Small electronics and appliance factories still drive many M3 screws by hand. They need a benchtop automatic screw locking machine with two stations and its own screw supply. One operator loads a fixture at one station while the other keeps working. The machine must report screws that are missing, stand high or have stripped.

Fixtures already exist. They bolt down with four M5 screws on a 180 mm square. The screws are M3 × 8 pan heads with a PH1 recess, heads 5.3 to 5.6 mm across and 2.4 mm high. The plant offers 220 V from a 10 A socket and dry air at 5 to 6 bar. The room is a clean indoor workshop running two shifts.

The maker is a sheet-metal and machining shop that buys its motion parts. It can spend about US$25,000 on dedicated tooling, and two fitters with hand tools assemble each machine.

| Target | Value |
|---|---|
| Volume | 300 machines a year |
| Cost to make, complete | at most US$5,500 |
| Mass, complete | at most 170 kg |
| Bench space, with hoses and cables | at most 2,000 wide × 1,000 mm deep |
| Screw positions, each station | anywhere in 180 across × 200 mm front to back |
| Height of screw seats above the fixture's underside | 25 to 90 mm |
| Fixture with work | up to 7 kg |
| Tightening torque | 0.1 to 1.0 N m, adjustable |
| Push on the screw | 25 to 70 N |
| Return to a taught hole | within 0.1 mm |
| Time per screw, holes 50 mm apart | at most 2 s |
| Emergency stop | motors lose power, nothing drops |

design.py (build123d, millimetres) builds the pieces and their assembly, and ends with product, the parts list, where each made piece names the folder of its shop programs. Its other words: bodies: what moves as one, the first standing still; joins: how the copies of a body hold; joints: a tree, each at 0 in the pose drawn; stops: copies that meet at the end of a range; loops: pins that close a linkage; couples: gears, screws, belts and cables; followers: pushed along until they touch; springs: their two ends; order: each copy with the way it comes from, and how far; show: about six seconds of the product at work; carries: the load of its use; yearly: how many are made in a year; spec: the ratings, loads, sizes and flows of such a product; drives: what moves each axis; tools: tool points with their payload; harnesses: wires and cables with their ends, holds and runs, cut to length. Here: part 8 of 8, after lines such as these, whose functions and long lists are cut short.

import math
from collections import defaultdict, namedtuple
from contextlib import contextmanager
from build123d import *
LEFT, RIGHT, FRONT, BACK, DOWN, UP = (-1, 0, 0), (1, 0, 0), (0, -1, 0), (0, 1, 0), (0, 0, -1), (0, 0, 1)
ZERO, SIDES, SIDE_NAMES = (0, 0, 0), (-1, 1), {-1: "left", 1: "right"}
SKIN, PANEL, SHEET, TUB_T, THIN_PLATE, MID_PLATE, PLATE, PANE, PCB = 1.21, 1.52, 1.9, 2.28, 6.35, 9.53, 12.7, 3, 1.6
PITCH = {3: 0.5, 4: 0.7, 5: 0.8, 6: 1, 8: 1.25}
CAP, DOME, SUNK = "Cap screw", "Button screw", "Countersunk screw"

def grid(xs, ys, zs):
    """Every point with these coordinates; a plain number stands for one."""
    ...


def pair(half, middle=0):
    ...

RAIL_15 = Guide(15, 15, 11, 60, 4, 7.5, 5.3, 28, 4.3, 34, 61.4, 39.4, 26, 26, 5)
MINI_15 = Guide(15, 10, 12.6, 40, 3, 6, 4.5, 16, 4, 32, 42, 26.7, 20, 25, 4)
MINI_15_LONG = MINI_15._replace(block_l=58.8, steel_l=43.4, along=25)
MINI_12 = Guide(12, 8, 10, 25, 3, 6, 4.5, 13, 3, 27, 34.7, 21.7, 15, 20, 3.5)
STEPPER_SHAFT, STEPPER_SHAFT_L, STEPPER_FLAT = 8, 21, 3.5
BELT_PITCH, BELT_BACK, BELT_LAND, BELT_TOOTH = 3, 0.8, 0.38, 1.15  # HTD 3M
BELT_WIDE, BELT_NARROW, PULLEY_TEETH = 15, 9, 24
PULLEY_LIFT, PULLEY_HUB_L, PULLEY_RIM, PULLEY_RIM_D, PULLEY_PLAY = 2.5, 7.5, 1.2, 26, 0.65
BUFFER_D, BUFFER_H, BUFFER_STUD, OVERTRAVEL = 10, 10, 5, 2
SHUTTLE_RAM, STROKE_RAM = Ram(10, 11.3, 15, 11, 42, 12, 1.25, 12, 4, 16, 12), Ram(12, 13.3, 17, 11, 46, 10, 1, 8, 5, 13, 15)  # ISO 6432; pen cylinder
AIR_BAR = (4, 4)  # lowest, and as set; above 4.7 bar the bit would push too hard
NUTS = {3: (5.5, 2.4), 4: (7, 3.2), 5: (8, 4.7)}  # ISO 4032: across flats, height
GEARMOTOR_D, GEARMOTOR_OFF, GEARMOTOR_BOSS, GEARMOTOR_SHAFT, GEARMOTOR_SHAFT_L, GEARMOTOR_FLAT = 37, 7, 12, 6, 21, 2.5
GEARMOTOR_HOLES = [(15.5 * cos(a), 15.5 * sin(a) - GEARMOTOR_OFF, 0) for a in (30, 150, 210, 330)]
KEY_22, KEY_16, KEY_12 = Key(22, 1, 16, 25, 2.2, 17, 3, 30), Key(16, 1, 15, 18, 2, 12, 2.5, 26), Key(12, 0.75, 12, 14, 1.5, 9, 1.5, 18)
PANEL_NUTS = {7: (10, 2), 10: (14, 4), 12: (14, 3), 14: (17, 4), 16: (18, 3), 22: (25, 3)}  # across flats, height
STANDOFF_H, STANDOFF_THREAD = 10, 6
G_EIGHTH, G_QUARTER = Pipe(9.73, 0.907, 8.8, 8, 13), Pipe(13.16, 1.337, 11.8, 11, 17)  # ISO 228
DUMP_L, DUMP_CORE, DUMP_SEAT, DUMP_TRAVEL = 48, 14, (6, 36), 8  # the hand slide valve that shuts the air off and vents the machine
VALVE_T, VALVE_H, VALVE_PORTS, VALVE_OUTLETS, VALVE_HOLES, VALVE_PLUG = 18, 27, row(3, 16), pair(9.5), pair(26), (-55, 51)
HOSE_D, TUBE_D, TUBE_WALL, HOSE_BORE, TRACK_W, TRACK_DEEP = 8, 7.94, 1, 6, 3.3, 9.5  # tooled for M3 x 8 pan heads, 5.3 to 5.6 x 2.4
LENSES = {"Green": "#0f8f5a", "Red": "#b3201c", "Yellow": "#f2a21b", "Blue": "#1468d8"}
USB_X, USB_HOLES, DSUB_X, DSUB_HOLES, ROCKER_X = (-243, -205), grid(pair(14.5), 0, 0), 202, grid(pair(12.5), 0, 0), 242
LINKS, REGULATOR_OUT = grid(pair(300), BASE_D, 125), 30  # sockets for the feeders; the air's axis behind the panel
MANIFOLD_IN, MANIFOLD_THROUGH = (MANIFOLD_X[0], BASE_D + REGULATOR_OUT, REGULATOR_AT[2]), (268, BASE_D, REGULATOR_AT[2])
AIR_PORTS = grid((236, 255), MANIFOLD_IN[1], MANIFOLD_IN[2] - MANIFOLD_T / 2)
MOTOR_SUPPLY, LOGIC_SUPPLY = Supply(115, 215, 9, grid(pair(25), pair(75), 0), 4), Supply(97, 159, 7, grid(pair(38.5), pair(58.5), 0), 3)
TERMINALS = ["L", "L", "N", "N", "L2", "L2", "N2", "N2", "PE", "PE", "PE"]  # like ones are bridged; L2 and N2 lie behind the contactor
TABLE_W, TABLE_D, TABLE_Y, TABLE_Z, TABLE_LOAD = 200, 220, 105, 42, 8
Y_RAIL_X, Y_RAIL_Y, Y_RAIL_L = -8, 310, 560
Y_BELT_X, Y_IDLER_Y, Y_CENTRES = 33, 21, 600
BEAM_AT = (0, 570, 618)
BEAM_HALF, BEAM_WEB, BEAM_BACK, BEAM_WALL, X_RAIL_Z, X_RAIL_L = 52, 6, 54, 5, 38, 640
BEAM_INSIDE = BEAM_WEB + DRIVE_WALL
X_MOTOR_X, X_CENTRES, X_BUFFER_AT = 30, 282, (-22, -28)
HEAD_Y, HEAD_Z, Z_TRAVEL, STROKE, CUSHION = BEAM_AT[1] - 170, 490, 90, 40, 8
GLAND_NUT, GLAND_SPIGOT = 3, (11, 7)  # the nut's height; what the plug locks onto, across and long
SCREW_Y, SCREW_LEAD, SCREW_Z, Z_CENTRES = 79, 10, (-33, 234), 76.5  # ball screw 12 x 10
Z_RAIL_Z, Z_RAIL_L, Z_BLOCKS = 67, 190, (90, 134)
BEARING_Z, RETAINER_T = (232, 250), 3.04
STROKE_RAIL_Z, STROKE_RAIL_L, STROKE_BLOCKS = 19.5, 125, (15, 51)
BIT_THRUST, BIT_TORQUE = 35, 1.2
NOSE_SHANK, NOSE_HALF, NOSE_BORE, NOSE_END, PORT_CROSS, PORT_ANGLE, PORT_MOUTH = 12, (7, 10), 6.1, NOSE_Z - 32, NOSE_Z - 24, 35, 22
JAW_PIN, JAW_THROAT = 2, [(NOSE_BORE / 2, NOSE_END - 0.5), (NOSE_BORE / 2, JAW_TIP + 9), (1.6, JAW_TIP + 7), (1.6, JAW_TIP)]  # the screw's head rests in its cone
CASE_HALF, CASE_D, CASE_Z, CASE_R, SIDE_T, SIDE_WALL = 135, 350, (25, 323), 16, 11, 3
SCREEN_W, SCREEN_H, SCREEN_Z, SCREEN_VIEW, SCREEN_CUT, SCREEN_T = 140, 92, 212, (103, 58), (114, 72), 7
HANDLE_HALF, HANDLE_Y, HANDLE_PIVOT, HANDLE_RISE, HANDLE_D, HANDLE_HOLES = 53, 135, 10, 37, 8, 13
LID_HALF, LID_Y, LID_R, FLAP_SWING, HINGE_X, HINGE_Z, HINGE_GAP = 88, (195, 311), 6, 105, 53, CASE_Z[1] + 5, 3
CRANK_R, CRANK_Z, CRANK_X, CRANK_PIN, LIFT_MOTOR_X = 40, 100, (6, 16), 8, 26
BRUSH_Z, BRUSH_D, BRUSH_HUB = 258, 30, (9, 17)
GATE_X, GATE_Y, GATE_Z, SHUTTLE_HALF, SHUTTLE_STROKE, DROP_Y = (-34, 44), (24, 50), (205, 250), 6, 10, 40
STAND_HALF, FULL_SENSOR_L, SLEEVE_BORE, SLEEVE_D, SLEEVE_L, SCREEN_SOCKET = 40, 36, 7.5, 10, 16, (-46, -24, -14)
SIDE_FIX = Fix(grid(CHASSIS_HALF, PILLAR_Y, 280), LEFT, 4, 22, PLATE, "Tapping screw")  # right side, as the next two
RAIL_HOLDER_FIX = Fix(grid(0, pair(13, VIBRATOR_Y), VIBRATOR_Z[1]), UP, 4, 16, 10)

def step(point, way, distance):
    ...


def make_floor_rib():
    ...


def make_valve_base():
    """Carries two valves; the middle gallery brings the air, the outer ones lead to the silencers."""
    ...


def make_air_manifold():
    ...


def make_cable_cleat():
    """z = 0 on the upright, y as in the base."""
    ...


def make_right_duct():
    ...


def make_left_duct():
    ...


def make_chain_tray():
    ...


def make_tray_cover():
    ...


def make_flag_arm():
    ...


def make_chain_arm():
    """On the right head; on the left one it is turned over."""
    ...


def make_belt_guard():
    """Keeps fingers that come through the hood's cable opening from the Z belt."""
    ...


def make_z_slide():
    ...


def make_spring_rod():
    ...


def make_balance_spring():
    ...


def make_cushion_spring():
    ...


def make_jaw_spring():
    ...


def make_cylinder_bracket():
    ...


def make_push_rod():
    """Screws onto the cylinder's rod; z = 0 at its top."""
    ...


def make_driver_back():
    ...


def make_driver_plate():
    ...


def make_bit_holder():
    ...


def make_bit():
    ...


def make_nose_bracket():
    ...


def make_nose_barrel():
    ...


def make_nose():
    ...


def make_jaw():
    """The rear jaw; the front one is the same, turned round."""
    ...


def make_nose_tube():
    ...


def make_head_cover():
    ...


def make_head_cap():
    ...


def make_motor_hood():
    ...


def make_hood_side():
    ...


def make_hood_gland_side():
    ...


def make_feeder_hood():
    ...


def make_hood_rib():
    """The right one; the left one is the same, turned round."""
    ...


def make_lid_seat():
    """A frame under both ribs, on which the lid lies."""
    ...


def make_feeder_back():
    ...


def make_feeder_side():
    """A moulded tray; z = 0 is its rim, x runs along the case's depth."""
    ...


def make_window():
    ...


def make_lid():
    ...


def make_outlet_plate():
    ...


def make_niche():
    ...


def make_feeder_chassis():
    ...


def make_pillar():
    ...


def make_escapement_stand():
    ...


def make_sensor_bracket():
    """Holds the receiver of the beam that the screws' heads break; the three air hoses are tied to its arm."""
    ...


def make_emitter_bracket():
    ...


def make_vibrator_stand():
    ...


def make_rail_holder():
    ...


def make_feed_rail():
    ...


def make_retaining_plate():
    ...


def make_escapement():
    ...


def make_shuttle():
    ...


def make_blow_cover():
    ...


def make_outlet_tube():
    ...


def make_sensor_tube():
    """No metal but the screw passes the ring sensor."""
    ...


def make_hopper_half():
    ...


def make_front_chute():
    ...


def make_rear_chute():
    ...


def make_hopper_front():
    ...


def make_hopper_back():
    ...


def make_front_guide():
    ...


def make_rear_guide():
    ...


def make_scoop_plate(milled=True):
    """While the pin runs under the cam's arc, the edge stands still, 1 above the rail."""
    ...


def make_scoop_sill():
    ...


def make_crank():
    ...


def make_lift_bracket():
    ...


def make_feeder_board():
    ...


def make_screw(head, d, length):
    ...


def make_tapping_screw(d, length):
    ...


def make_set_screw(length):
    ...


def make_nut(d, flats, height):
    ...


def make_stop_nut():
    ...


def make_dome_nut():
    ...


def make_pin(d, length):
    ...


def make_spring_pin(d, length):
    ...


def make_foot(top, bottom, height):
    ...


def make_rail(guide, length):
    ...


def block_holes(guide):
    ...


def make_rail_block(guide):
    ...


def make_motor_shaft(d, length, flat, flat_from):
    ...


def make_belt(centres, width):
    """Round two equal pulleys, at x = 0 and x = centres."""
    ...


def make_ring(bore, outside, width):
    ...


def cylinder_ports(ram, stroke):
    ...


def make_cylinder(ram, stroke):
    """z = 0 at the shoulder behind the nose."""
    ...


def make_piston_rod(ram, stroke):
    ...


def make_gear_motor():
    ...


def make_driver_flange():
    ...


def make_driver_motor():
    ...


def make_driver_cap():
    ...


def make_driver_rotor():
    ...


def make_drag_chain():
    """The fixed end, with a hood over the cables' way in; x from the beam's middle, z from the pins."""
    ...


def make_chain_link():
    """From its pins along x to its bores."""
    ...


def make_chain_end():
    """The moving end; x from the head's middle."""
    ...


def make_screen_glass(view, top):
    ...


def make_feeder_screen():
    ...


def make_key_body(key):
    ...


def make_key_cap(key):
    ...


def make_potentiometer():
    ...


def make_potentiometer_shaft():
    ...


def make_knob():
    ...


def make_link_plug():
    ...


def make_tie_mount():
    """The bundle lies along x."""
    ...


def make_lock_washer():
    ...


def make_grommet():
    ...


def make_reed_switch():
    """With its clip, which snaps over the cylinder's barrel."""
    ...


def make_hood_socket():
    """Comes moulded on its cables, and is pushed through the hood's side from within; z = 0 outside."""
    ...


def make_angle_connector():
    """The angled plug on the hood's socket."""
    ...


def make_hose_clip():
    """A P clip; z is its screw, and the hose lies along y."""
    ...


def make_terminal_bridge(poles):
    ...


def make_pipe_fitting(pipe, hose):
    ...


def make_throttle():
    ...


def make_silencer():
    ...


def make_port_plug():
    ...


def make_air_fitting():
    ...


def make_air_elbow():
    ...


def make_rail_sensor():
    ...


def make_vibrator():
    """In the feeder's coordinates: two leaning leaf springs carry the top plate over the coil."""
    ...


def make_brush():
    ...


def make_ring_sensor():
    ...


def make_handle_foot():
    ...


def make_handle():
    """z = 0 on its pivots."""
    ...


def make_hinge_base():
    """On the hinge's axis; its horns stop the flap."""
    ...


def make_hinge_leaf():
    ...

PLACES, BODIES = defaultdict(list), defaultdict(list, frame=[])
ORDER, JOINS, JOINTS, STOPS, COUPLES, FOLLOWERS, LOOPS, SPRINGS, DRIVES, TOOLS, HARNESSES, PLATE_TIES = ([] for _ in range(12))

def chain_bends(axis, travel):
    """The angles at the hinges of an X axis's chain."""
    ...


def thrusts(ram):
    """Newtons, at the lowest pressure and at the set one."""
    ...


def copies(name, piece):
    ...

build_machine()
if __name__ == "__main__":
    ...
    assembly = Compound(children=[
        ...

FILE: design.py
        *copies("Chain arm", make_chain_arm()),  # Chain arm
        *copies("Belt guard", make_belt_guard()),  # Belt guard
        *copies("Z belt", make_belt(Z_CENTRES, BELT_NARROW)),  # Z belt
        *copies("Balance spring", make_balance_spring()),  # Balance spring
        *copies("Spring rod", make_spring_rod()),  # Spring rod
        *copies("Dome nut", make_dome_nut()),  # Dome nut
        *copies("Z slide", make_z_slide()),  # Z slide
        *copies("Stroke rail", make_rail(MINI_12, STROKE_RAIL_L)),  # Stroke rail
        *copies("Stroke rail block", make_rail_block(MINI_12)),  # Stroke rail block
        *copies("Driver back", make_driver_back()),  # Driver back
        *copies("Cushion spring", make_cushion_spring()),  # Cushion spring
        *copies("Cylinder bracket", make_cylinder_bracket()),  # Cylinder bracket
        *copies("Stroke cylinder", make_cylinder(STROKE_RAM, STROKE)),  # Stroke cylinder
        *copies("Stroke cylinder rod", make_piston_rod(STROKE_RAM, STROKE)),  # Stroke cylinder rod
        *copies("Panel nut M10", make_nut(10, *PANEL_NUTS[10])),  # Panel nut M10
        *copies("Nut M5", make_nut(5, *NUTS[5])),  # Nut M5
        *copies("Air fitting", make_air_fitting()),  # Air fitting
        *copies("Push rod", make_push_rod()),  # Push rod
        *copies("Stop nut", make_stop_nut()),  # Stop nut
        *copies("Driver plate", make_driver_plate()),  # Driver plate
        *copies("Driver motor", make_driver_motor()),  # Driver motor
        *copies("Driver rotor", make_driver_rotor()),  # Driver rotor
        *copies("Driver flange", make_driver_flange()),  # Driver flange
        *copies("Driver cap", make_driver_cap()),  # Driver cap
        *copies("Bit holder", make_bit_holder()),  # Bit holder
        *copies("Bit", make_bit()),  # Bit
        *copies("Nose", make_nose()),  # Nose
        *copies("Jaw spring", make_jaw_spring()),  # Jaw spring
        *copies("Jaw", make_jaw()),  # Jaw
        *copies("Jaw pin", make_spring_pin(JAW_PIN, 2 * NOSE_HALF[0])),  # Jaw pin
        *copies("Nose barrel", make_nose_barrel()),  # Nose barrel
        *copies("Nose bracket", make_nose_bracket()),  # Nose bracket
        *copies("Nose tube", make_nose_tube()),  # Nose tube
        *copies("Head cover", make_head_cover()),  # Head cover
        *copies("Head cap", make_head_cap()),  # Head cap
        *copies("Motor hood", make_motor_hood()),  # Motor hood
        *copies("Hood gland side", make_hood_gland_side()),  # Hood gland side
        *copies("Hood side", make_hood_side()),  # Hood side
        *copies("Angle connector", make_angle_connector()),  # Angle connector
        *copies("Hose clip", make_hose_clip()),  # Hose clip
        *copies("Hose sleeve", make_ring(SLEEVE_BORE, SLEEVE_D, SLEEVE_L)),  # Hose sleeve
        *copies("Link plug", make_link_plug()),  # Link plug
        *copies("Hood socket", make_hood_socket()),  # Hood socket
        *copies("Connector nut", make_nut(16, 20, GLAND_NUT)),  # Connector nut
        *copies("Chain tray", make_chain_tray()),  # Chain tray
        *copies("Tray cover", make_tray_cover()),  # Tray cover
        *copies("Flag arm", make_flag_arm()),  # Flag arm
        *copies("Dowel 3x10", make_pin(3, 10)),  # Dowel 3x10
        *copies("Dowel 3x16", make_pin(3, 16)),  # Dowel 3x16
        *copies("Dowel 6x20", make_pin(6, 20)),  # Dowel 6x20
        *copies("Dowel 8x50", make_pin(8, 50)),  # Dowel 8x50
        *copies("Drag chain", make_drag_chain()),  # Drag chain
        *copies("Chain link", make_chain_link()),  # Chain link
        *copies("Chain end", make_chain_end()),  # Chain end
        *copies("Left duct", make_left_duct()),  # Left duct
        *copies("Right duct", make_right_duct()),  # Right duct
        *copies("Feeder chassis", make_feeder_chassis()),  # Feeder chassis
        *copies("Escapement stand", make_escapement_stand()),  # Escapement stand
        *copies("Vibrator stand", make_vibrator_stand()),  # Vibrator stand
        *copies("Vibrator", make_vibrator()),  # Vibrator
        *copies("Rail holder", make_rail_holder()),  # Rail holder
        *copies("Niche", make_niche()),  # Niche
        *copies("Feeder board", make_feeder_board()),  # Feeder board
        *copies("Hopper front", make_hopper_front()),  # Hopper front
        *copies("Hopper half", make_hopper_half()),  # Hopper half
        *copies("Front chute", make_front_chute()),  # Front chute
        *copies("Rear chute", make_rear_chute()),  # Rear chute
        *copies("Hopper back", make_hopper_back()),  # Hopper back
        *copies("Rear guide", make_rear_guide()),  # Rear guide
        *copies("Front guide", make_front_guide()),  # Front guide
        *copies("Scoop plate", make_scoop_plate()),  # Scoop plate
        *copies("Scoop sill", make_scoop_sill()),  # Scoop sill
        *copies("Brush motor", make_gear_motor()),  # Brush motor
        *copies("Brush motor shaft", make_motor_shaft(GEARMOTOR_SHAFT, GEARMOTOR_SHAFT_L, GEARMOTOR_FLAT, 9)),  # Brush motor shaft
        *copies("Brush", make_brush()),  # Brush
        *copies("Lift bracket", make_lift_bracket()),  # Lift bracket
        *copies("Lift motor", make_gear_motor()),  # Lift motor
        *copies("Lift motor shaft", make_motor_shaft(GEARMOTOR_SHAFT, GEARMOTOR_SHAFT_L, GEARMOTOR_FLAT, 9)),  # Lift motor shaft
        *copies("Crank", make_crank()),  # Crank
        *copies("Crank pin", make_pin(CRANK_PIN, 20)),  # Crank pin
        *copies("Feed rail", make_feed_rail()),  # Feed rail
        *copies("Retaining plate", make_retaining_plate()),  # Retaining plate
        *copies("Escapement", make_escapement()),  # Escapement
        *copies("Shuttle", make_shuttle()),  # Shuttle
        *copies("Shuttle cylinder", make_cylinder(SHUTTLE_RAM, SHUTTLE_STROKE)),  # Shuttle cylinder
        *copies("Shuttle cylinder rod", make_piston_rod(SHUTTLE_RAM, SHUTTLE_STROKE)),  # Shuttle cylinder rod
        *copies("Blow cover", make_blow_cover()),  # Blow cover
        *copies("Outlet tube", make_outlet_tube()),  # Outlet tube
        *copies("Sensor tube", make_sensor_tube()),  # Sensor tube
        *copies("Ring sensor", make_ring_sensor()),  # Ring sensor
        *copies("Nylon set screw", make_set_screw(8)),  # Nylon set screw
        *copies("Feeder hood", make_feeder_hood()),  # Feeder hood
        *copies("Hood rib", make_hood_rib()),  # Hood rib
        *copies("Lid seat", make_lid_seat()),  # Lid seat
        *copies("Window", make_window()),  # Window
        *copies("Outlet plate", make_outlet_plate()),  # Outlet plate
        *copies("Feeder screen", make_feeder_screen()),  # Feeder screen
        *copies("Feeder screen glass", make_screen_glass(SCREEN_VIEW, SCREEN_T)),  # Feeder screen glass
        *copies("Feeder key body", make_key_body(KEY_12)),  # Feeder key body
        *copies("Feeder key cap", make_key_cap(KEY_12)),  # Feeder key cap
        *copies("Panel nut M12", make_nut(12, *PANEL_NUTS[12])),  # Panel nut M12
        *copies("Power key body", make_key_body(KEY_16)),  # Power key body
        *copies("Power key cap", make_key_cap(KEY_16)),  # Power key cap
        *copies("Potentiometer", make_potentiometer()),  # Potentiometer
        *copies("Potentiometer shaft", make_potentiometer_shaft()),  # Potentiometer shaft
        *copies("Panel nut M7", make_nut(7, *PANEL_NUTS[7])),  # Panel nut M7
        *copies("Knob", make_knob()),  # Knob
        *copies("Handle", make_handle()),  # Handle
        *copies("Handle foot", make_handle_foot()),  # Handle foot
        *copies("Lid", make_lid()),  # Lid
        *copies("Hinge leaf", make_hinge_leaf()),  # Hinge leaf
        *copies("Hinge base", make_hinge_base()),  # Hinge base
        *copies("Nut M3", make_nut(3, *NUTS[3])),  # Nut M3
        *copies("Feeder side", make_feeder_side()),  # Feeder side
        *copies("Tapping screw", make_tapping_screw(SIDE_FIX.d, SIDE_FIX.length)),  # Tapping screw
        *copies("Pillar", make_pillar()),  # Pillar
        *copies("Feeder back", make_feeder_back()),  # Feeder back
        *copies("Feeder foot", make_foot(30, 25, CASE_Z[0])),  # Feeder foot
        *copies("Floor rib", make_floor_rib()),  # Floor rib
        *copies("Valve base", make_valve_base()),  # Valve base
        *copies("Air manifold", make_air_manifold()),  # Air manifold
        *copies("Terminal bridge", make_terminal_bridge(2)),  # Terminal bridge
        *copies("Earth bridge", make_terminal_bridge(TERMINALS.count("PE"))),  # Earth bridge
        *copies("Valve fitting", make_pipe_fitting(G_EIGHTH, 4)),  # Valve fitting
        *copies("Supply fitting", make_pipe_fitting(G_EIGHTH, 8)),  # Supply fitting
        *copies("Regulator fitting", make_pipe_fitting(G_QUARTER, 8)),  # Regulator fitting
        *copies("Silencer", make_silencer()),  # Silencer
        *copies("Blow throttle", make_throttle()),  # Blow throttle
        *copies("Port plug", make_port_plug()),  # Port plug
        *copies("Air elbow", make_air_elbow()),  # Air elbow
        *copies("Reed switch", make_reed_switch()),  # Reed switch
        *copies("Tie mount", make_tie_mount()),  # Tie mount
        *copies("Grommet", make_grommet()),  # Grommet
        *copies("Lock washer", make_lock_washer()),  # Lock washer
        *copies("Cable cleat", make_cable_cleat()),  # Cable cleat
        *copies("Sensor bracket", make_sensor_bracket()),  # Sensor bracket
        *copies("Emitter bracket", make_emitter_bracket()),  # Emitter bracket
        *copies("Rail sensor", make_rail_sensor()),  # Rail sensor
        *copies("Rail emitter", make_rail_sensor()),  # Rail emitter
        *copies("Sensor nut", make_nut(5, 7, 2.5)),  # Sensor nut
        *copies("Button screw M3x4", make_screw(DOME, 3, 4)),  # Button screw M3x4
        *copies("Button screw M3x5", make_screw(DOME, 3, 5)),  # Button screw M3x5
        *copies("Button screw M3x6", make_screw(DOME, 3, 6)),  # Button screw M3x6
        *copies("Button screw M3x8", make_screw(DOME, 3, 8)),  # Button screw M3x8
        *copies("Button screw M3x10", make_screw(DOME, 3, 10)),  # Button screw M3x10
        *copies("Button screw M4x5", make_screw(DOME, 4, 5)),  # Button screw M4x5
        *copies("Button screw M4x6", make_screw(DOME, 4, 6)),  # Button screw M4x6
        *copies("Button screw M4x8", make_screw(DOME, 4, 8)),  # Button screw M4x8
        *copies("Button screw M4x10", make_screw(DOME, 4, 10)),  # Button screw M4x10
        *copies("Button screw M4x12", make_screw(DOME, 4, 12)),  # Button screw M4x12
        *copies("Button screw M4x20", make_screw(DOME, 4, 20)),  # Button screw M4x20
        *copies("Button screw M4x25", make_screw(DOME, 4, 25)),  # Button screw M4x25
        *copies("Button screw M5x20", make_screw(DOME, 5, 20)),  # Button screw M5x20
        *copies("Button screw M5x25", make_screw(DOME, 5, 25)),  # Button screw M5x25
        *copies("Cap screw M3x8", make_screw(CAP, 3, 8)),  # Cap screw M3x8
        *copies("Cap screw M3x10", make_screw(CAP, 3, 10)),  # Cap screw M3x10
        *copies("Cap screw M3x12", make_screw(CAP, 3, 12)),  # Cap screw M3x12
        *copies("Cap screw M3x25", make_screw(CAP, 3, 25)),  # Cap screw M3x25
        *copies("Cap screw M3x35", make_screw(CAP, 3, 35)),  # Cap screw M3x35
        *copies("Cap screw M3x40", make_screw(CAP, 3, 40)),  # Cap screw M3x40
        *copies("Cap screw M4x8", make_screw(CAP, 4, 8)),  # Cap screw M4x8
        *copies("Cap screw M4x12", make_screw(CAP, 4, 12)),  # Cap screw M4x12
        *copies("Cap screw M4x16", make_screw(CAP, 4, 16)),  # Cap screw M4x16
        *copies("Cap screw M4x20", make_screw(CAP, 4, 20)),  # Cap screw M4x20
        *copies("Cap screw M4x25", make_screw(CAP, 4, 25)),  # Cap screw M4x25
        *copies("Cap screw M4x30", make_screw(CAP, 4, 30)),  # Cap screw M4x30
        *copies("Cap screw M4x35", make_screw(CAP, 4, 35)),  # Cap screw M4x35
        *copies("Cap screw M5x10", make_screw(CAP, 5, 10)),  # Cap screw M5x10
        *copies("Cap screw M5x12", make_screw(CAP, 5, 12)),  # Cap screw M5x12
        *copies("Cap screw M5x16", make_screw(CAP, 5, 16)),  # Cap screw M5x16
        *copies("Cap screw M5x30", make_screw(CAP, 5, 30)),  # Cap screw M5x30
        *copies("Cap screw M5x35", make_screw(CAP, 5, 35)),  # Cap screw M5x35
        *copies("Cap screw M6x20", make_screw(CAP, 6, 20)),  # Cap screw M6x20
        *copies("Cap screw M8x40", make_screw(CAP, 8, 40)),  # Cap screw M8x40
        *copies("Countersunk screw M3x6", make_screw(SUNK, 3, 6)),  # Countersunk screw M3x6
        *copies("Countersunk screw M4x16", make_screw(SUNK, 4, 16)),  # Countersunk screw M4x16
        *copies("Set screw M4x4", make_set_screw(4)),  # Set screw M4x4
        *copies("Set screw M4x5", make_set_screw(5)),  # Set screw M4x5
        *copies("Set screw M4x6", make_set_screw(6)),  # Set screw M4x6
        *copies("Set screw M4x8", make_set_screw(8)),  # Set screw M4x8
    ])


# ---------------------------------------------------------------- Product

ALUMINIUM, SHEET_STEEL, STAINLESS, TOOL_STEEL = "aluminium 6061-T6", "steel DC01", "stainless steel 304", "tool steel O1"
MADE = [  # material, finish, pieces
    (SHEET_STEEL, "white paint", ["Tub", "Floor rib", "Left cheek", "Right cheek", "Cheek end", "Front panel", "Port plate", "Rear panel", "Hatch", "Y cover", "Left duct", "Right duct", "Beam cover",
                                  "Chain tray", "Tray cover", "Head cover", "Head cap", "Motor hood", "Hood side", "Hood gland side", "Chain arm", "Feeder hood", "Hood rib", "Lid seat", "Feeder back", "Niche"]),
    ("galvanised steel DX51D", "zinc steel", ["Electrics plate", "Supply carrier", "Lift bracket", "Sensor bracket", "Emitter bracket", "Flag", "Belt guard"]),
    ("mild steel S235", "white paint", ["Left upright", "Right upright"]),
    ("mild steel S235", "zinc steel", ["Bearing retainer", "X tensioner", "Y tensioner"]),
    (ALUMINIUM, "white paint", ["Deck", "Upright filler"]),
    (ALUMINIUM, "black anodised", ["Table", "Z slide", "Driver back", "Cylinder bracket"]),
    (ALUMINIUM, "aluminium", ["Upright block", "Y bed", "Saddle", "Table riser", "Y end block", "Belt clamp", "Belt grip", "Beam", "X carriage", "Flag arm", "Middle stop", "Back plate", "Bottom plate",
                              "Bearing block", "Motor plate", "Nut block", "Driver plate", "Nose bracket", "Feeder chassis", "Pillar", "Escapement stand", "Vibrator stand", "Rail holder", "Blow cover", "Crank",
                              "Valve base", "Air manifold", "Kerb"]),
    (STAINLESS, "stainless steel", ["Spring rod", "Push rod", "Bit holder", "Nose barrel", "Nose tube", "Outlet tube", "Retaining plate", "Hopper half", "Hopper front", "Hopper back", "Front chute", "Rear chute", "Scoop sill"]),
    (TOOL_STEEL, "bright steel", ["Nose", "Jaw"]),
    ("stainless steel 420", "stainless steel", ["Feed rail", "Shuttle", "Scoop plate"]),
    ("tool steel P20", "grey steel", ["Escapement"]),
    ("spring steel", "spring steel", ["Balance spring", "Cushion spring", "Jaw spring"]),
    ("acetal (POM)", "black plastic", ["Front guide", "Rear guide", "Cable cleat"]),
    ("ABS", "white plastic", ["Feeder side"]),
    ("PC", "clear", ["Sensor tube"]),
    ("acrylic", "smoked glass", ["Window", "Lid"]),
    ("acrylic", "#0a55f0 plastic", ["Outlet plate"]),
    ("FR4", "green plastic", ["Motion card", "Feeder board"]),
]


def threads(points, way, d, length, male=False, pitch=None):
    return [{"male": male, "d": d, "pitch": pitch or PITCH[d], "from": list(p), "to": list(step(p, way, length))} for p in points]


def unit(name, *parts):
    """The pieces of one bought unit: name, material, finish, grams and, if it has any, threads."""
    return {piece: {"bought": name, "material": material, "finish": finish, "grams": grams, **({"threads": more[0]} if more else {})} for piece, material, finish, grams, *more in parts}


def guide_unit(axis, size, guide, length, rail_grams, block_grams):
    return unit(f"profile rail and carriage {size}, {length} long", (f"{axis} rail", "bearing steel", "ground steel", rail_grams),
                (f"{axis} rail block", "bearing steel", "ground steel", block_grams, threads(block_holes(guide), DOWN, guide.screw, guide.deep)))


def key_unit(kind, name, key, rim, cap, grams):
    return unit(f"panel push button {key.d} mm, {name}", (f"{kind} body", STAINLESS, rim, grams, threads([ZERO], DOWN, key.d, key.thread, True, key.pitch)), (f"{kind} cap", "PC", cap, 1))

def cylinder_unit(kind, ram, stroke, grams):
    return unit(f"round air cylinder {ram.bore} x {stroke}, magnetic piston, {thrusts(ram)[1]} N at {AIR_BAR[1]} bar",
                (kind, STAINLESS, "aluminium", grams, threads([ZERO], UP, ram.nose, ram.nose_l, True, ram.pitch) + threads(cylinder_ports(ram, stroke), FRONT, 5, 5)),
                (f"{kind} rod", STAINLESS, "chrome", grams / 3, threads([(0, 0, ram.reach)], UP, ram.rod, ram.thread, True)))


def pulley_unit(kind, width, grams):
    tapped_holes = [t for way in (BACK, RIGHT) for t in threads([step((0, 0, PULLEY_HUB_L / 2), way, STEPPER_SHAFT / 2)], way, 4, 4)]
    return unit(f"timing pulley HTD 3M, {PULLEY_TEETH} teeth, {width} mm belt, bore 8", (kind, "aluminium", "aluminium", grams, tapped_holes))


def belt_unit(kind, centres, width):
    length = 2 * centres + PULLEY_TEETH * BELT_PITCH
    return {kind: {"bought": f"timing belt round-tooth 3 mm, {width} wide, endless, {length:g} long", "material": "rubber", "finish": "black rubber", "grams": round(length * width * 0.0022), "flexible": True}}


def pipe_unit(kind, name, pipe, grams, finish="nickel"):
    return unit(name, (kind, "brass", finish, grams, threads([ZERO], DOWN, pipe.d, pipe.deep - 2.5, True, pipe.pitch)))


def panel_nut(d, pitch, grams):
    return unit(f"panel nut M{d} x {pitch}", (f"Panel nut M{d}", "brass", "nickel", grams, threads([ZERO], UP, d, PANEL_NUTS[d][1], pitch=pitch)))


STANDARDS = {CAP: "ISO4762", DOME: "ISO7380", SUNK: "ISO10642", "Set screw": "ISO4026", "Nut": "ISO4032"}
PIECES = {
    **{name: {"folder": name.lower().replace(" ", "_"), "material": material, "finish": finish} for material, finish, names in MADE for name in names},
    **{name: {"bought": name.replace(kind, standard), "finish": "blackened steel"} for name in PLACES for kind, standard in STANDARDS.items() if name.startswith(f"{kind} M")},
    **{name: {"bought": name.replace("Dowel", "ISO2338")} for name in PLACES if name.startswith("Dowel")},
    "Stop nut": {"bought": "ISO10511 M4"},
    "Dome nut": {"bought": "DIN1587 M5"},
    "Clinch nut": {"bought": "CLINCH M5"},
    "Clinch stud": {"bought": "STUD M4x10"},
    "Tapping screw": {"bought": f"TAPPING {SIDE_FIX.d}x{SIDE_FIX.length}"},
    **unit("slotted spring pin ISO 8752 2 x 14, heavy duty", ("Jaw pin", "spring steel", "oiled spring steel", 0.2)),
    "Crank pin": {"bought": "ISO2338 8x20"},
    "Floating bearing inner ring": {"bought": "BEARING 608"},
    "Floating bearing outer ring": {"bought": "BEARING 608"},
    **panel_nut(7, 0.75, 0.6), **panel_nut(10, 1, 3), **panel_nut(12, 0.75, 1.1), **panel_nut(14, 1, 2.5), **panel_nut(16, 1, 2.4), **panel_nut(22, 1, 5),
    **unit("brass board standoff M3 x 10 with stud", ("Standoff", "brass", "brass", 2.2, threads([ZERO], DOWN, 3, STANDOFF_THREAD, True) + threads([(0, 0, STANDOFF_H)], DOWN, 3, STANDOFF_THREAD))),
    **unit("nylon board standoff M4 x 10 with stud", ("Board rest", "PA6", "white plastic", 0.5, threads([ZERO], DOWN, 4, STANDOFF_THREAD, True))),
    **unit("lifting eye bolt DIN 580 M8, 140 kg", ("Eye bolt", "forged steel", "blackened steel", 60, threads([ZERO], DOWN, 8, 13, True))),
    **unit("rubber foot 50 x 12 with steel washer", ("Base foot", "rubber", "black rubber", 28)),
    **unit("rubber foot 30 x 25 with steel washer", ("Feeder foot", "rubber", "black rubber", 18)),
    **unit("rubber buffer 10 x 10, stud M4 x 5", ("Buffer", "rubber", "black rubber", 2, threads([ZERO], DOWN, 4, BUFFER_STUD, True))),
    **guide_unit("Y", "15, standard", RAIL_15, Y_RAIL_L, 812, 180),
    **guide_unit("X", "miniature 15, long", MINI_15_LONG, X_RAIL_L, 678, 92),
    **guide_unit("Z", "miniature 15, standard", MINI_15, Z_RAIL_L, 201, 59),
    **guide_unit("Stroke", "miniature 12, standard", MINI_12, STROKE_RAIL_L, 81, 34),
    **unit("closed-loop stepper motor NEMA 23 with encoder, 1.9 N m, 48 V 2.8 A", ("Axis motor", "laminated steel", "black paint", 1130), ("Axis motor shaft", STAINLESS, "ground steel", 12)),
    **unit("closed-loop stepper motor NEMA 23 with encoder, 0.55 N m, 48 V 2 A", ("Z motor", "laminated steel", "black paint", 540), ("Z motor shaft", STAINLESS, "ground steel", 12)),
    **pulley_unit("Axis pulley", BELT_WIDE, 19), **pulley_unit("Z pulley", BELT_NARROW, 14),
    **unit("toothed idler pulley HTD 3M, 24 teeth, on two ball bearings, bore 5", ("Idler", "aluminium", "aluminium", 12), ("Idler core", "bearing steel", "bright steel", 13)),
    **belt_unit("X belt", X_CENTRES, BELT_WIDE), **belt_unit("Y belt", Y_CENTRES, BELT_WIDE), **belt_unit("Z belt", Z_CENTRES, BELT_NARROW),
    **unit("ball screw and nut 12 x 10, thread 267 long", ("Ball screw", "bearing steel", "bright steel", 255, threads([(0, 0, BEARING_Z[1] - 1)], UP, 10, 20, True, 1)), ("Ball nut", "bearing steel", "grey steel", 137)),
    **unit("angular contact bearing 7000, 10 x 26 x 8", ("Fixed bearing inner ring", "bearing steel", "ground steel", 7), ("Fixed bearing outer ring", "bearing steel", "ground steel", 12)),
    **unit("bearing lock nut M10 x 1", ("Bearing nut", "steel", "blackened steel", 13, threads([ZERO], UP, 10, 12, pitch=1))),
    **unit("screwdriver bit PH1, round shank 4 x 100 with flat, S2 steel, 60 HRC", ("Bit", "hardened tool steel", "bright steel", 9.5)),
    **cylinder_unit("Stroke cylinder", STROKE_RAM, STROKE, 48), **cylinder_unit("Shuttle cylinder", SHUTTLE_RAM, SHUTTLE_STROKE, 30),
    **unit("screwdriver servo motor 60, 400 W, 1.27 N m, 3000 rpm, 220 V", ("Driver motor", "aluminium", "#6cc51c paint", 860), ("Driver rotor", "steel", "ground steel", 300),
           ("Driver flange", "aluminium", "black paint", 78), ("Driver cap", "aluminium", "black paint", 62)),
    **unit("DC gear motor 37 mm with offset shaft, 24 V 5 W, 35 rpm, 0.7 N m", ("Lift motor", "steel", "zinc steel", 163), ("Lift motor shaft", "steel", "ground steel", 6)),
    **unit("DC gear motor 37 mm with offset shaft, 24 V 6 W, 100 rpm, 0.35 N m", ("Brush motor", "steel", "zinc steel", 163), ("Brush motor shaft", "steel", "ground steel", 6)),
    **unit("drag chain 18 x 37 inside, R 48, pitch 31, with tie combs and entry hood", ("Drag chain", "PA6-GF30", "black plastic", 27), ("Chain link", "PA6-GF30", "black plastic", 14),
           ("Chain end", "PA6-GF30", "black plastic", 8)),
    **unit("touch panel 7 inch, cut-out 192 x 138, 24 V 6 W", ("Touch panel", "ABS", "black plastic", 550), ("Touch panel glass", "glass", "#8fa9f5 plastic", 45)),
    **unit("panel mounting clip M4", ("Touch panel clip", "PA6-GF30", "black plastic", 2, threads([ZERO], UP, 4, 8))),
    **unit("touch screen 4.3 inch, serial, 24 V 2 W", ("Feeder screen", "ABS", "black plastic", 150), ("Feeder screen glass", "glass", "#a9c4c6 plastic", 18)),
    **{piece: entry for colour, shade in LENSES.items() for piece, entry in key_unit(f"{colour} button", f"momentary, {colour.lower()}, 5 A, lit 24 V", KEY_22, "stainless steel", f"{shade} plastic", 29).items()},
    **key_unit("Power key", "latching, flush, 3 A", KEY_16, "chrome", "stainless steel", 14),
    **key_unit("Feeder key", "momentary, flush, white, 2 A", KEY_12, "white plastic", "white plastic", 5),
    **unit("mushroom emergency stop 40 mm for a 22 mm hole, latching, two NC contacts 24 V 3 A", ("Emergency stop body", "PA6", "black plastic", 14, threads([ZERO], DOWN, 22, 13, True, 1.5)), ("Emergency stop head", "PA6", "red plastic", 14),
           ("Emergency stop nut", "PA6", "grey plastic", 4, threads([ZERO], UP, 22, 6, pitch=1.5)), ("Emergency stop contacts", "PA6", "grey plastic", 28)),
    **unit("lit rocker switch 31 x 25, cut-out 28.5 x 22, 2-pole, 16 A, 230 V", ("Mains switch", "PA6", "black plastic", 11.2), ("Mains switch rocker", "PC", "red plastic", 3.8)),
    **unit("panel potentiometer 10k with 6 mm knurled shaft, bush M7", ("Potentiometer", "zinc", "zinc steel", 5, threads([(0, 0, -PANEL)], UP, 7, 6.5, True, 0.75)), ("Potentiometer shaft", "aluminium", "aluminium", 1)),
    **unit("control knob for shaft 6 mm knurled, 12 x 10, black", ("Knob", "ABS", "black plastic", 1)),
    **unit("USB-A panel socket with lead, 5 V", ("USB socket", "PVC", "black plastic", 20, threads(USB_HOLES, DOWN, 3, 6))),
    **unit("D-sub 9 panel socket", ("Debug socket", "steel", "#27436e plastic", 7)),
    **unit("IEC appliance inlet C14, 10 A, with fuse, screwed, 6.3 mm tabs", ("Mains inlet", "PA6", "black plastic", 18)),
    **unit("round panel socket M16, six pins, 125 V 5 A", ("Link socket", "zinc", "nickel", 10, threads([ZERO], DOWN, 16, 10, True, 1) + threads([(0, 0, 2)], UP, 16, 7, True, 1))),
    **unit("hybrid servo socket M16 with angled plug, both overmoulded; 3 + PE for 630 V 8 A, four signal pins in a screened chamber", ("Angle connector", "PA6", "grey plastic", 14),
           ("Hood socket", "PA6", "grey plastic", 8, threads([(0, 0, -SKIN)], UP, 16, SKIN + GLAND_NUT, True, 1)),
           ("Connector nut", "PA6", "grey plastic", 0.5, threads([ZERO], UP, 16, GLAND_NUT, pitch=1))),
    **unit("round cable plug M16, six pins, 125 V 5 A", ("Link plug", "zinc", "nickel", 18, threads([(0, 0, 3)], UP, 16, 6, pitch=1))),
    **unit("nylon P clip 8 mm", ("Hose clip", "PA6", "white plastic", 0.6)),
    **unit("push-on coupling sleeve for 8 mm feed hose", ("Hose sleeve", "TPU", "clear", 0.8)),
    **unit("slot photoelectric sensor 5 mm, 24 V", ("Home sensor", "PBT", "black plastic", 4)),
    **unit("switching power supply 220 V to 48 V 7.3 A, 350 W", ("Motor supply", "aluminium", "aluminium", 760, threads(MOTOR_SUPPLY.holes, UP, 4, 4))),
    **unit("switching power supply 220 V to 24 V 6.5 A, 150 W", ("Logic supply", "aluminium", "aluminium", 480, threads(LOGIC_SUPPLY.holes, UP, 3, 4))),
    **unit("closed-loop stepper drive 48 V 4 A", ("Step drive", "aluminium", "black paint", 280)),
    **unit("screwdriver servo drive 220 V 400 W", ("Driver controller", "aluminium", "dark grey paint", 1000)),
    **unit("mains filter 250 V 10 A", ("Mains filter", "steel", "nickel", 190)),
    **unit("DIN rail 35 x 7.5, 200 long", ("DIN rail", "steel", "zinc steel", 70)),
    **unit("rail end stop, clip-on", ("Rail end stop", "PA6", "grey plastic", 8)),
    **unit("circuit breaker 2-pole C10 230 V", ("Circuit breaker", "PA6-GF30", "light grey plastic", 200)),
    **unit("miniature contactor for DIN rail, 230 V 9 A, 24 V coil", ("Contactor", "PA6-GF30", "light grey plastic", 220)),
    **unit("two-channel safety relay for DIN rail, 24 V 2 W", ("Safety relay", "PA6-GF30", "yellow plastic", 193)),
    **unit("feed-through terminal for DIN rail, 2.5 mm2, 24 A", ("Terminal", "PA6-GF30", "light grey plastic", 7.3)),
    **unit("protective earth terminal for DIN rail, with a foot that bonds the rail, 2.5 mm2", ("Earth terminal", "PA6-GF30", "#8fbf26 plastic", 10)),
    **unit("cooling fan 80 x 25 with brushless motor, 24 V 2 W, 64 m3/h", ("Fan frame", "PBT", "black plastic", 55), ("Fan rotor", "PBT", "black plastic", 30)),
    **unit("air solenoid valve 5/2 with moulded plug lead and gasket, G1/8, 24 V 3 W", ("Solenoid valve", "aluminium", "aluminium", 120, threads(grid(VALVE_OUTLETS, 0, VALVE_H), DOWN, G_EIGHTH.d, G_EIGHTH.deep, pitch=G_EIGHTH.pitch))),
    **pipe_unit("Valve fitting", "push-in fitting G1/8, 4 mm hose", G_EIGHTH, 9), **pipe_unit("Supply fitting", "push-in fitting G1/8, 8 mm hose", G_EIGHTH, 13),
    **pipe_unit("Regulator fitting", "push-in fitting G1/4, 8 mm hose", G_QUARTER, 19), **pipe_unit("Port plug", "blanking plug G1/8", G_EIGHTH, 8),
    **pipe_unit("Blow throttle", "straight needle throttle G1/8 with lock nut, push-in 4 mm", G_EIGHTH, 22), **pipe_unit("Silencer", "sintered silencer G1/8 with exhaust throttle", G_EIGHTH, 13, "brass"),
    **unit("hand slide valve 3/2, G1/4, 10 bar", ("Dump valve sleeve", "aluminium", "blue anodised", 22),
           ("Dump valve", "brass", "nickel", 62, threads([ZERO], DOWN, G_QUARTER.d, G_QUARTER.deep - 2.5, True, G_QUARTER.pitch) + threads([(0, 0, DUMP_L)], DOWN, G_QUARTER.d, G_QUARTER.deep, pitch=G_QUARTER.pitch))),
    **unit("push-in banjo elbow M5, 4 mm hose", ("Air elbow", "PBT", "black plastic", 4, threads([ZERO], DOWN, 5, 3.5, True))),
    **unit("reed switch with a clip, for a round cylinder 12, 24 V", ("Reed switch", "PBT", "black plastic", 1)),
    **unit("through-beam photoelectric sensor M5 x 0.5, 1 mm beam, with nuts, 24 V",
           *[(half, STAINLESS, "stainless steel", 4, threads([(0, 0, 12)], DOWN, 5, FULL_SENSOR_L, True, 0.5)) for half in ("Rail sensor", "Rail emitter")],
           ("Sensor nut", STAINLESS, "stainless steel", 0.5, threads([ZERO], UP, 5, 2.5, pitch=0.5))),
    **unit("plug-in bridge for two rail terminals", ("Terminal bridge", "copper", "red plastic", 1)),
    **unit("plug-in bridge for three rail terminals", ("Earth bridge", "copper", "red plastic", 1.5)),
    **unit("adhesive cable tie mount 12.7 x 12.7", ("Tie mount", "PA6", "white plastic", 0.3)),
    **unit("rubber grommet 18 x 22", ("Grommet", "rubber", "black rubber", 1.5)),
    **unit("serrated lock washer M4, DIN 6798 A", ("Lock washer", "spring steel", "zinc steel", 0.1)),
    **unit("air filter regulator G1/4 with gauge and pressure switch, 10 bar", ("Filter regulator", "aluminium", "light grey paint", 320, threads(grid((-20, 7), 0, REGULATOR_OUT), RIGHT, G_QUARTER.d, 13, pitch=G_QUARTER.pitch))),
    **unit("push-in bulkhead union 8 mm, M14 x 1", ("Air bulkhead", "brass", "nickel", 26, threads([ZERO], DOWN, 14, 20, True, 1))),
    **unit("push-in fitting M5, 4 mm hose", ("Air fitting", "brass", "nickel", 4, threads([ZERO], DOWN, 5, 4, True))),
    **unit("linear vibratory feeder drive 24 V 10 W", ("Vibrator", "steel", "black paint", 480, threads(RAIL_HOLDER_FIX.points, DOWN, 4, 8))),
    **unit("nylon wheel brush 30 mm, bore 6", ("Brush", "PA6", "black plastic", 7, threads([(0, GEARMOTOR_SHAFT / 2, sum(BRUSH_HUB) / 2)], BACK, 4, 5))),
    **unit("inductive ring sensor 8 mm, 24 V", ("Ring sensor", "PBT", "#ffa400 plastic", 55, threads([(HOSE_D / 2, 0, 0)], RIGHT, 4, 13))),
    **unit("nylon set screw M4 x 8", ("Nylon set screw", "PA6", "white plastic", 0.1, threads([ZERO], DOWN, 4, 8, True))),
    **unit("folding case handle 106 mm with friction pivots", ("Handle", "steel", "chrome", 70), ("Handle foot", "zinc", "chrome", 45, threads(grid(0, pair(HANDLE_HOLES), 0), UP, 4, 5.5))),
    **unit("stop hinge 30 mm, 105 degrees", ("Hinge base", "zinc", "chrome", 17), ("Hinge leaf", "zinc", "chrome", 8)),
}
PIECES["Button screw M3x8"]["finish"] = "stainless steel"
for motor in ("Lift motor", "Brush motor"):
    PIECES[motor]["threads"] = threads(GEARMOTOR_HOLES, DOWN, 3, 3)


def both(**moves):
    return {f"{name} {joint}": value[k] if isinstance(value, tuple) else value for k, name in enumerate(SIDE_NAMES.values()) for joint, value in moves.items()}


def played(*moves):
    pose, steps = defaultdict(int), []
    drawn = {axis: chain_bends(axis, 0) for axis in both(x=0)}
    for move, seconds in moves:
        heads = [axis for axis in drawn if axis in move]
        count = max([1] + [math.ceil(abs(move[axis] - pose[axis]) / 35) for axis in heads])
        for k in range(1, count + 1):
            part = {joint: pose[joint] + (value - pose[joint]) * k / count for joint, value in move.items()}
            for axis in heads:
                part.update({hinge: bend - drawn[axis][hinge] for hinge, bend in chain_bends(axis, part[axis]).items() if not hinge.endswith((" 4", " 5"))})
            steps.append({"move": part, "seconds": round(seconds / count, 3), "steady": count > 1})
        pose.update(move)
    return steps


product = {
    "name": "Benchtop automatic screw locking machine, two stations, six axes",
    "yearly": 300,
    "pieces": PIECES,
    "bodies": dict(BODIES),
    "joins": JOINS,
    "joints": JOINTS,
    "stops": STOPS,
    "couples": COUPLES,
    "followers": FOLLOWERS,
    "loops": LOOPS,
    "springs": SPRINGS,
    "drives": DRIVES,
    "tools": TOOLS,
    # Supplies, their loads, and the harnesses that reach them:
    #   220 V 5.5 A   inlet with fuse, filter, rocker switch, breaker C10, terminals; on to the 24 V supply (Inlet, Mains, Breaker link, Logic supply cord)
    #   220 V 4.7 A   behind the contactor: the 48 V supply and both driver controllers (Contactor feed and link, Mains); each controller feeds its 400 W driver (driver, driver loop)
    #   48 V 7.3 A    six step drives (48 V), stepped by the card (pulses); each feeds its motor and reads its encoder (X, Y and Z motor)
    #   24 V 6.5 A    the motion card (24 V), and from its sockets: touch panel, five lit buttons, USB and D-sub (Controls);
    #                 six home sensors and two reed switches (Y sensor, bridge sensors); fan and pressure switch (rear panel); the safety relay (Safety relay)
    #   24 V 3 A      through the safety relay (24 V) and a fuse on the card for each station: its stroke valve (Stroke valves) and its feeder
    #   24 V 1.5 A    each feeder's board (rear panel, link cable, feeder link socket): lift and brush motors, vibrator, two valves and the
    #                 rail sensor (feeder works); keys, knob and screen (feeder panel, feeder screen); the ring sensor (feed hose, feeder ring sensor socket)
    #   stop          both contacts of the mushroom go to the safety relay, which drops the contactor (Emergency stop) and the stations' 24 V: the feeders stand,
    #                 the valves spring back, shut the jets and lift the drivers; the balance springs carry the Z slides
    #   earth         inlet to tub; from the tub to rear panel, deck and the bridged earth terminals, and on to supplies, controllers and drivers (Inlet earth, Panel earth, Deck earth, Mains, driver)
    #   air, 4 bar    slide valve, filter regulator, manifold (Manifold air); stroke valves and cylinders (Valve air, stroke air); the feeders' shuttles and jets (link air, feeder air)
    "harnesses": HARNESSES,
    "order": ORDER,
    "show": played(
        (both(start=KEY_22.travel), 0.3),
        (both(start=0, x=(105, 70), y=(300, 220), crank=120, brush=120, shuttle=SHUTTLE_STROKE), 1.5),
        (both(z=Z_TRAVEL, crank=240, brush=240, shuttle=0), 0.8),
        (both(stroke=STROKE, cushion=CUSHION / 2, bit=720, crank=360, brush=360), 1),
        (both(stroke=0, cushion=0, z=0, lid=FLAP_SWING, window=FLAP_SWING), 1),
        (both(x=0, y=0, lid=0, window=0), 1.5),
    ),
    "carries": [{"on": [f"Table-{n}"], "newtons": 10 * TABLE_LOAD + BIT_THRUST} for n in (1, 2)],
    "spec": {
        "grams": 150000,
        "size": [1450, 850, 795],
        "volts": 220,
        "watts": 1200,
        "mates": [["Y bed-1", "NEMA 23 mount"], ["Beam-1", "NEMA 23 mount", step(BEAM_AT, (X_MOTOR_X, BEAM_INSIDE, 0), 1), BACK], ["Motor plate-1", "NEMA 23 mount"],
                  ["Driver plate-1", "servo 60 input"], ["Y bed-1", "rail bed 15"], ["Filter regulator-1", "G1/4 port"]],
        "work": [{"drive": "left stroke", "by": "fluid", "out": "left stroke", "travel": STROKE, "newtons": BIT_THRUST, "rated": thrusts(STROKE_RAM)[0]},
                 {"drive": "left z", "by": "motor", "out": "left z", "travel": Z_TRAVEL, "newtons": BIT_THRUST, "rated": 100}],
        "flows": [{"of": "air", "bar": AIR_BAR[1], "in": step(MANIFOLD_IN, RIGHT, 2), "out": mouth, "bore": 5} for mouth in (step(MANIFOLD_THROUGH, BACK, 2), *[step(port, UP, 2) for port in AIR_PORTS])],
        "loads": [{"on": "Bit-1", "newtons": BIT_THRUST, "way": UP}, {"joint": "left bit", "newton_metres": BIT_TORQUE}],
    },
}
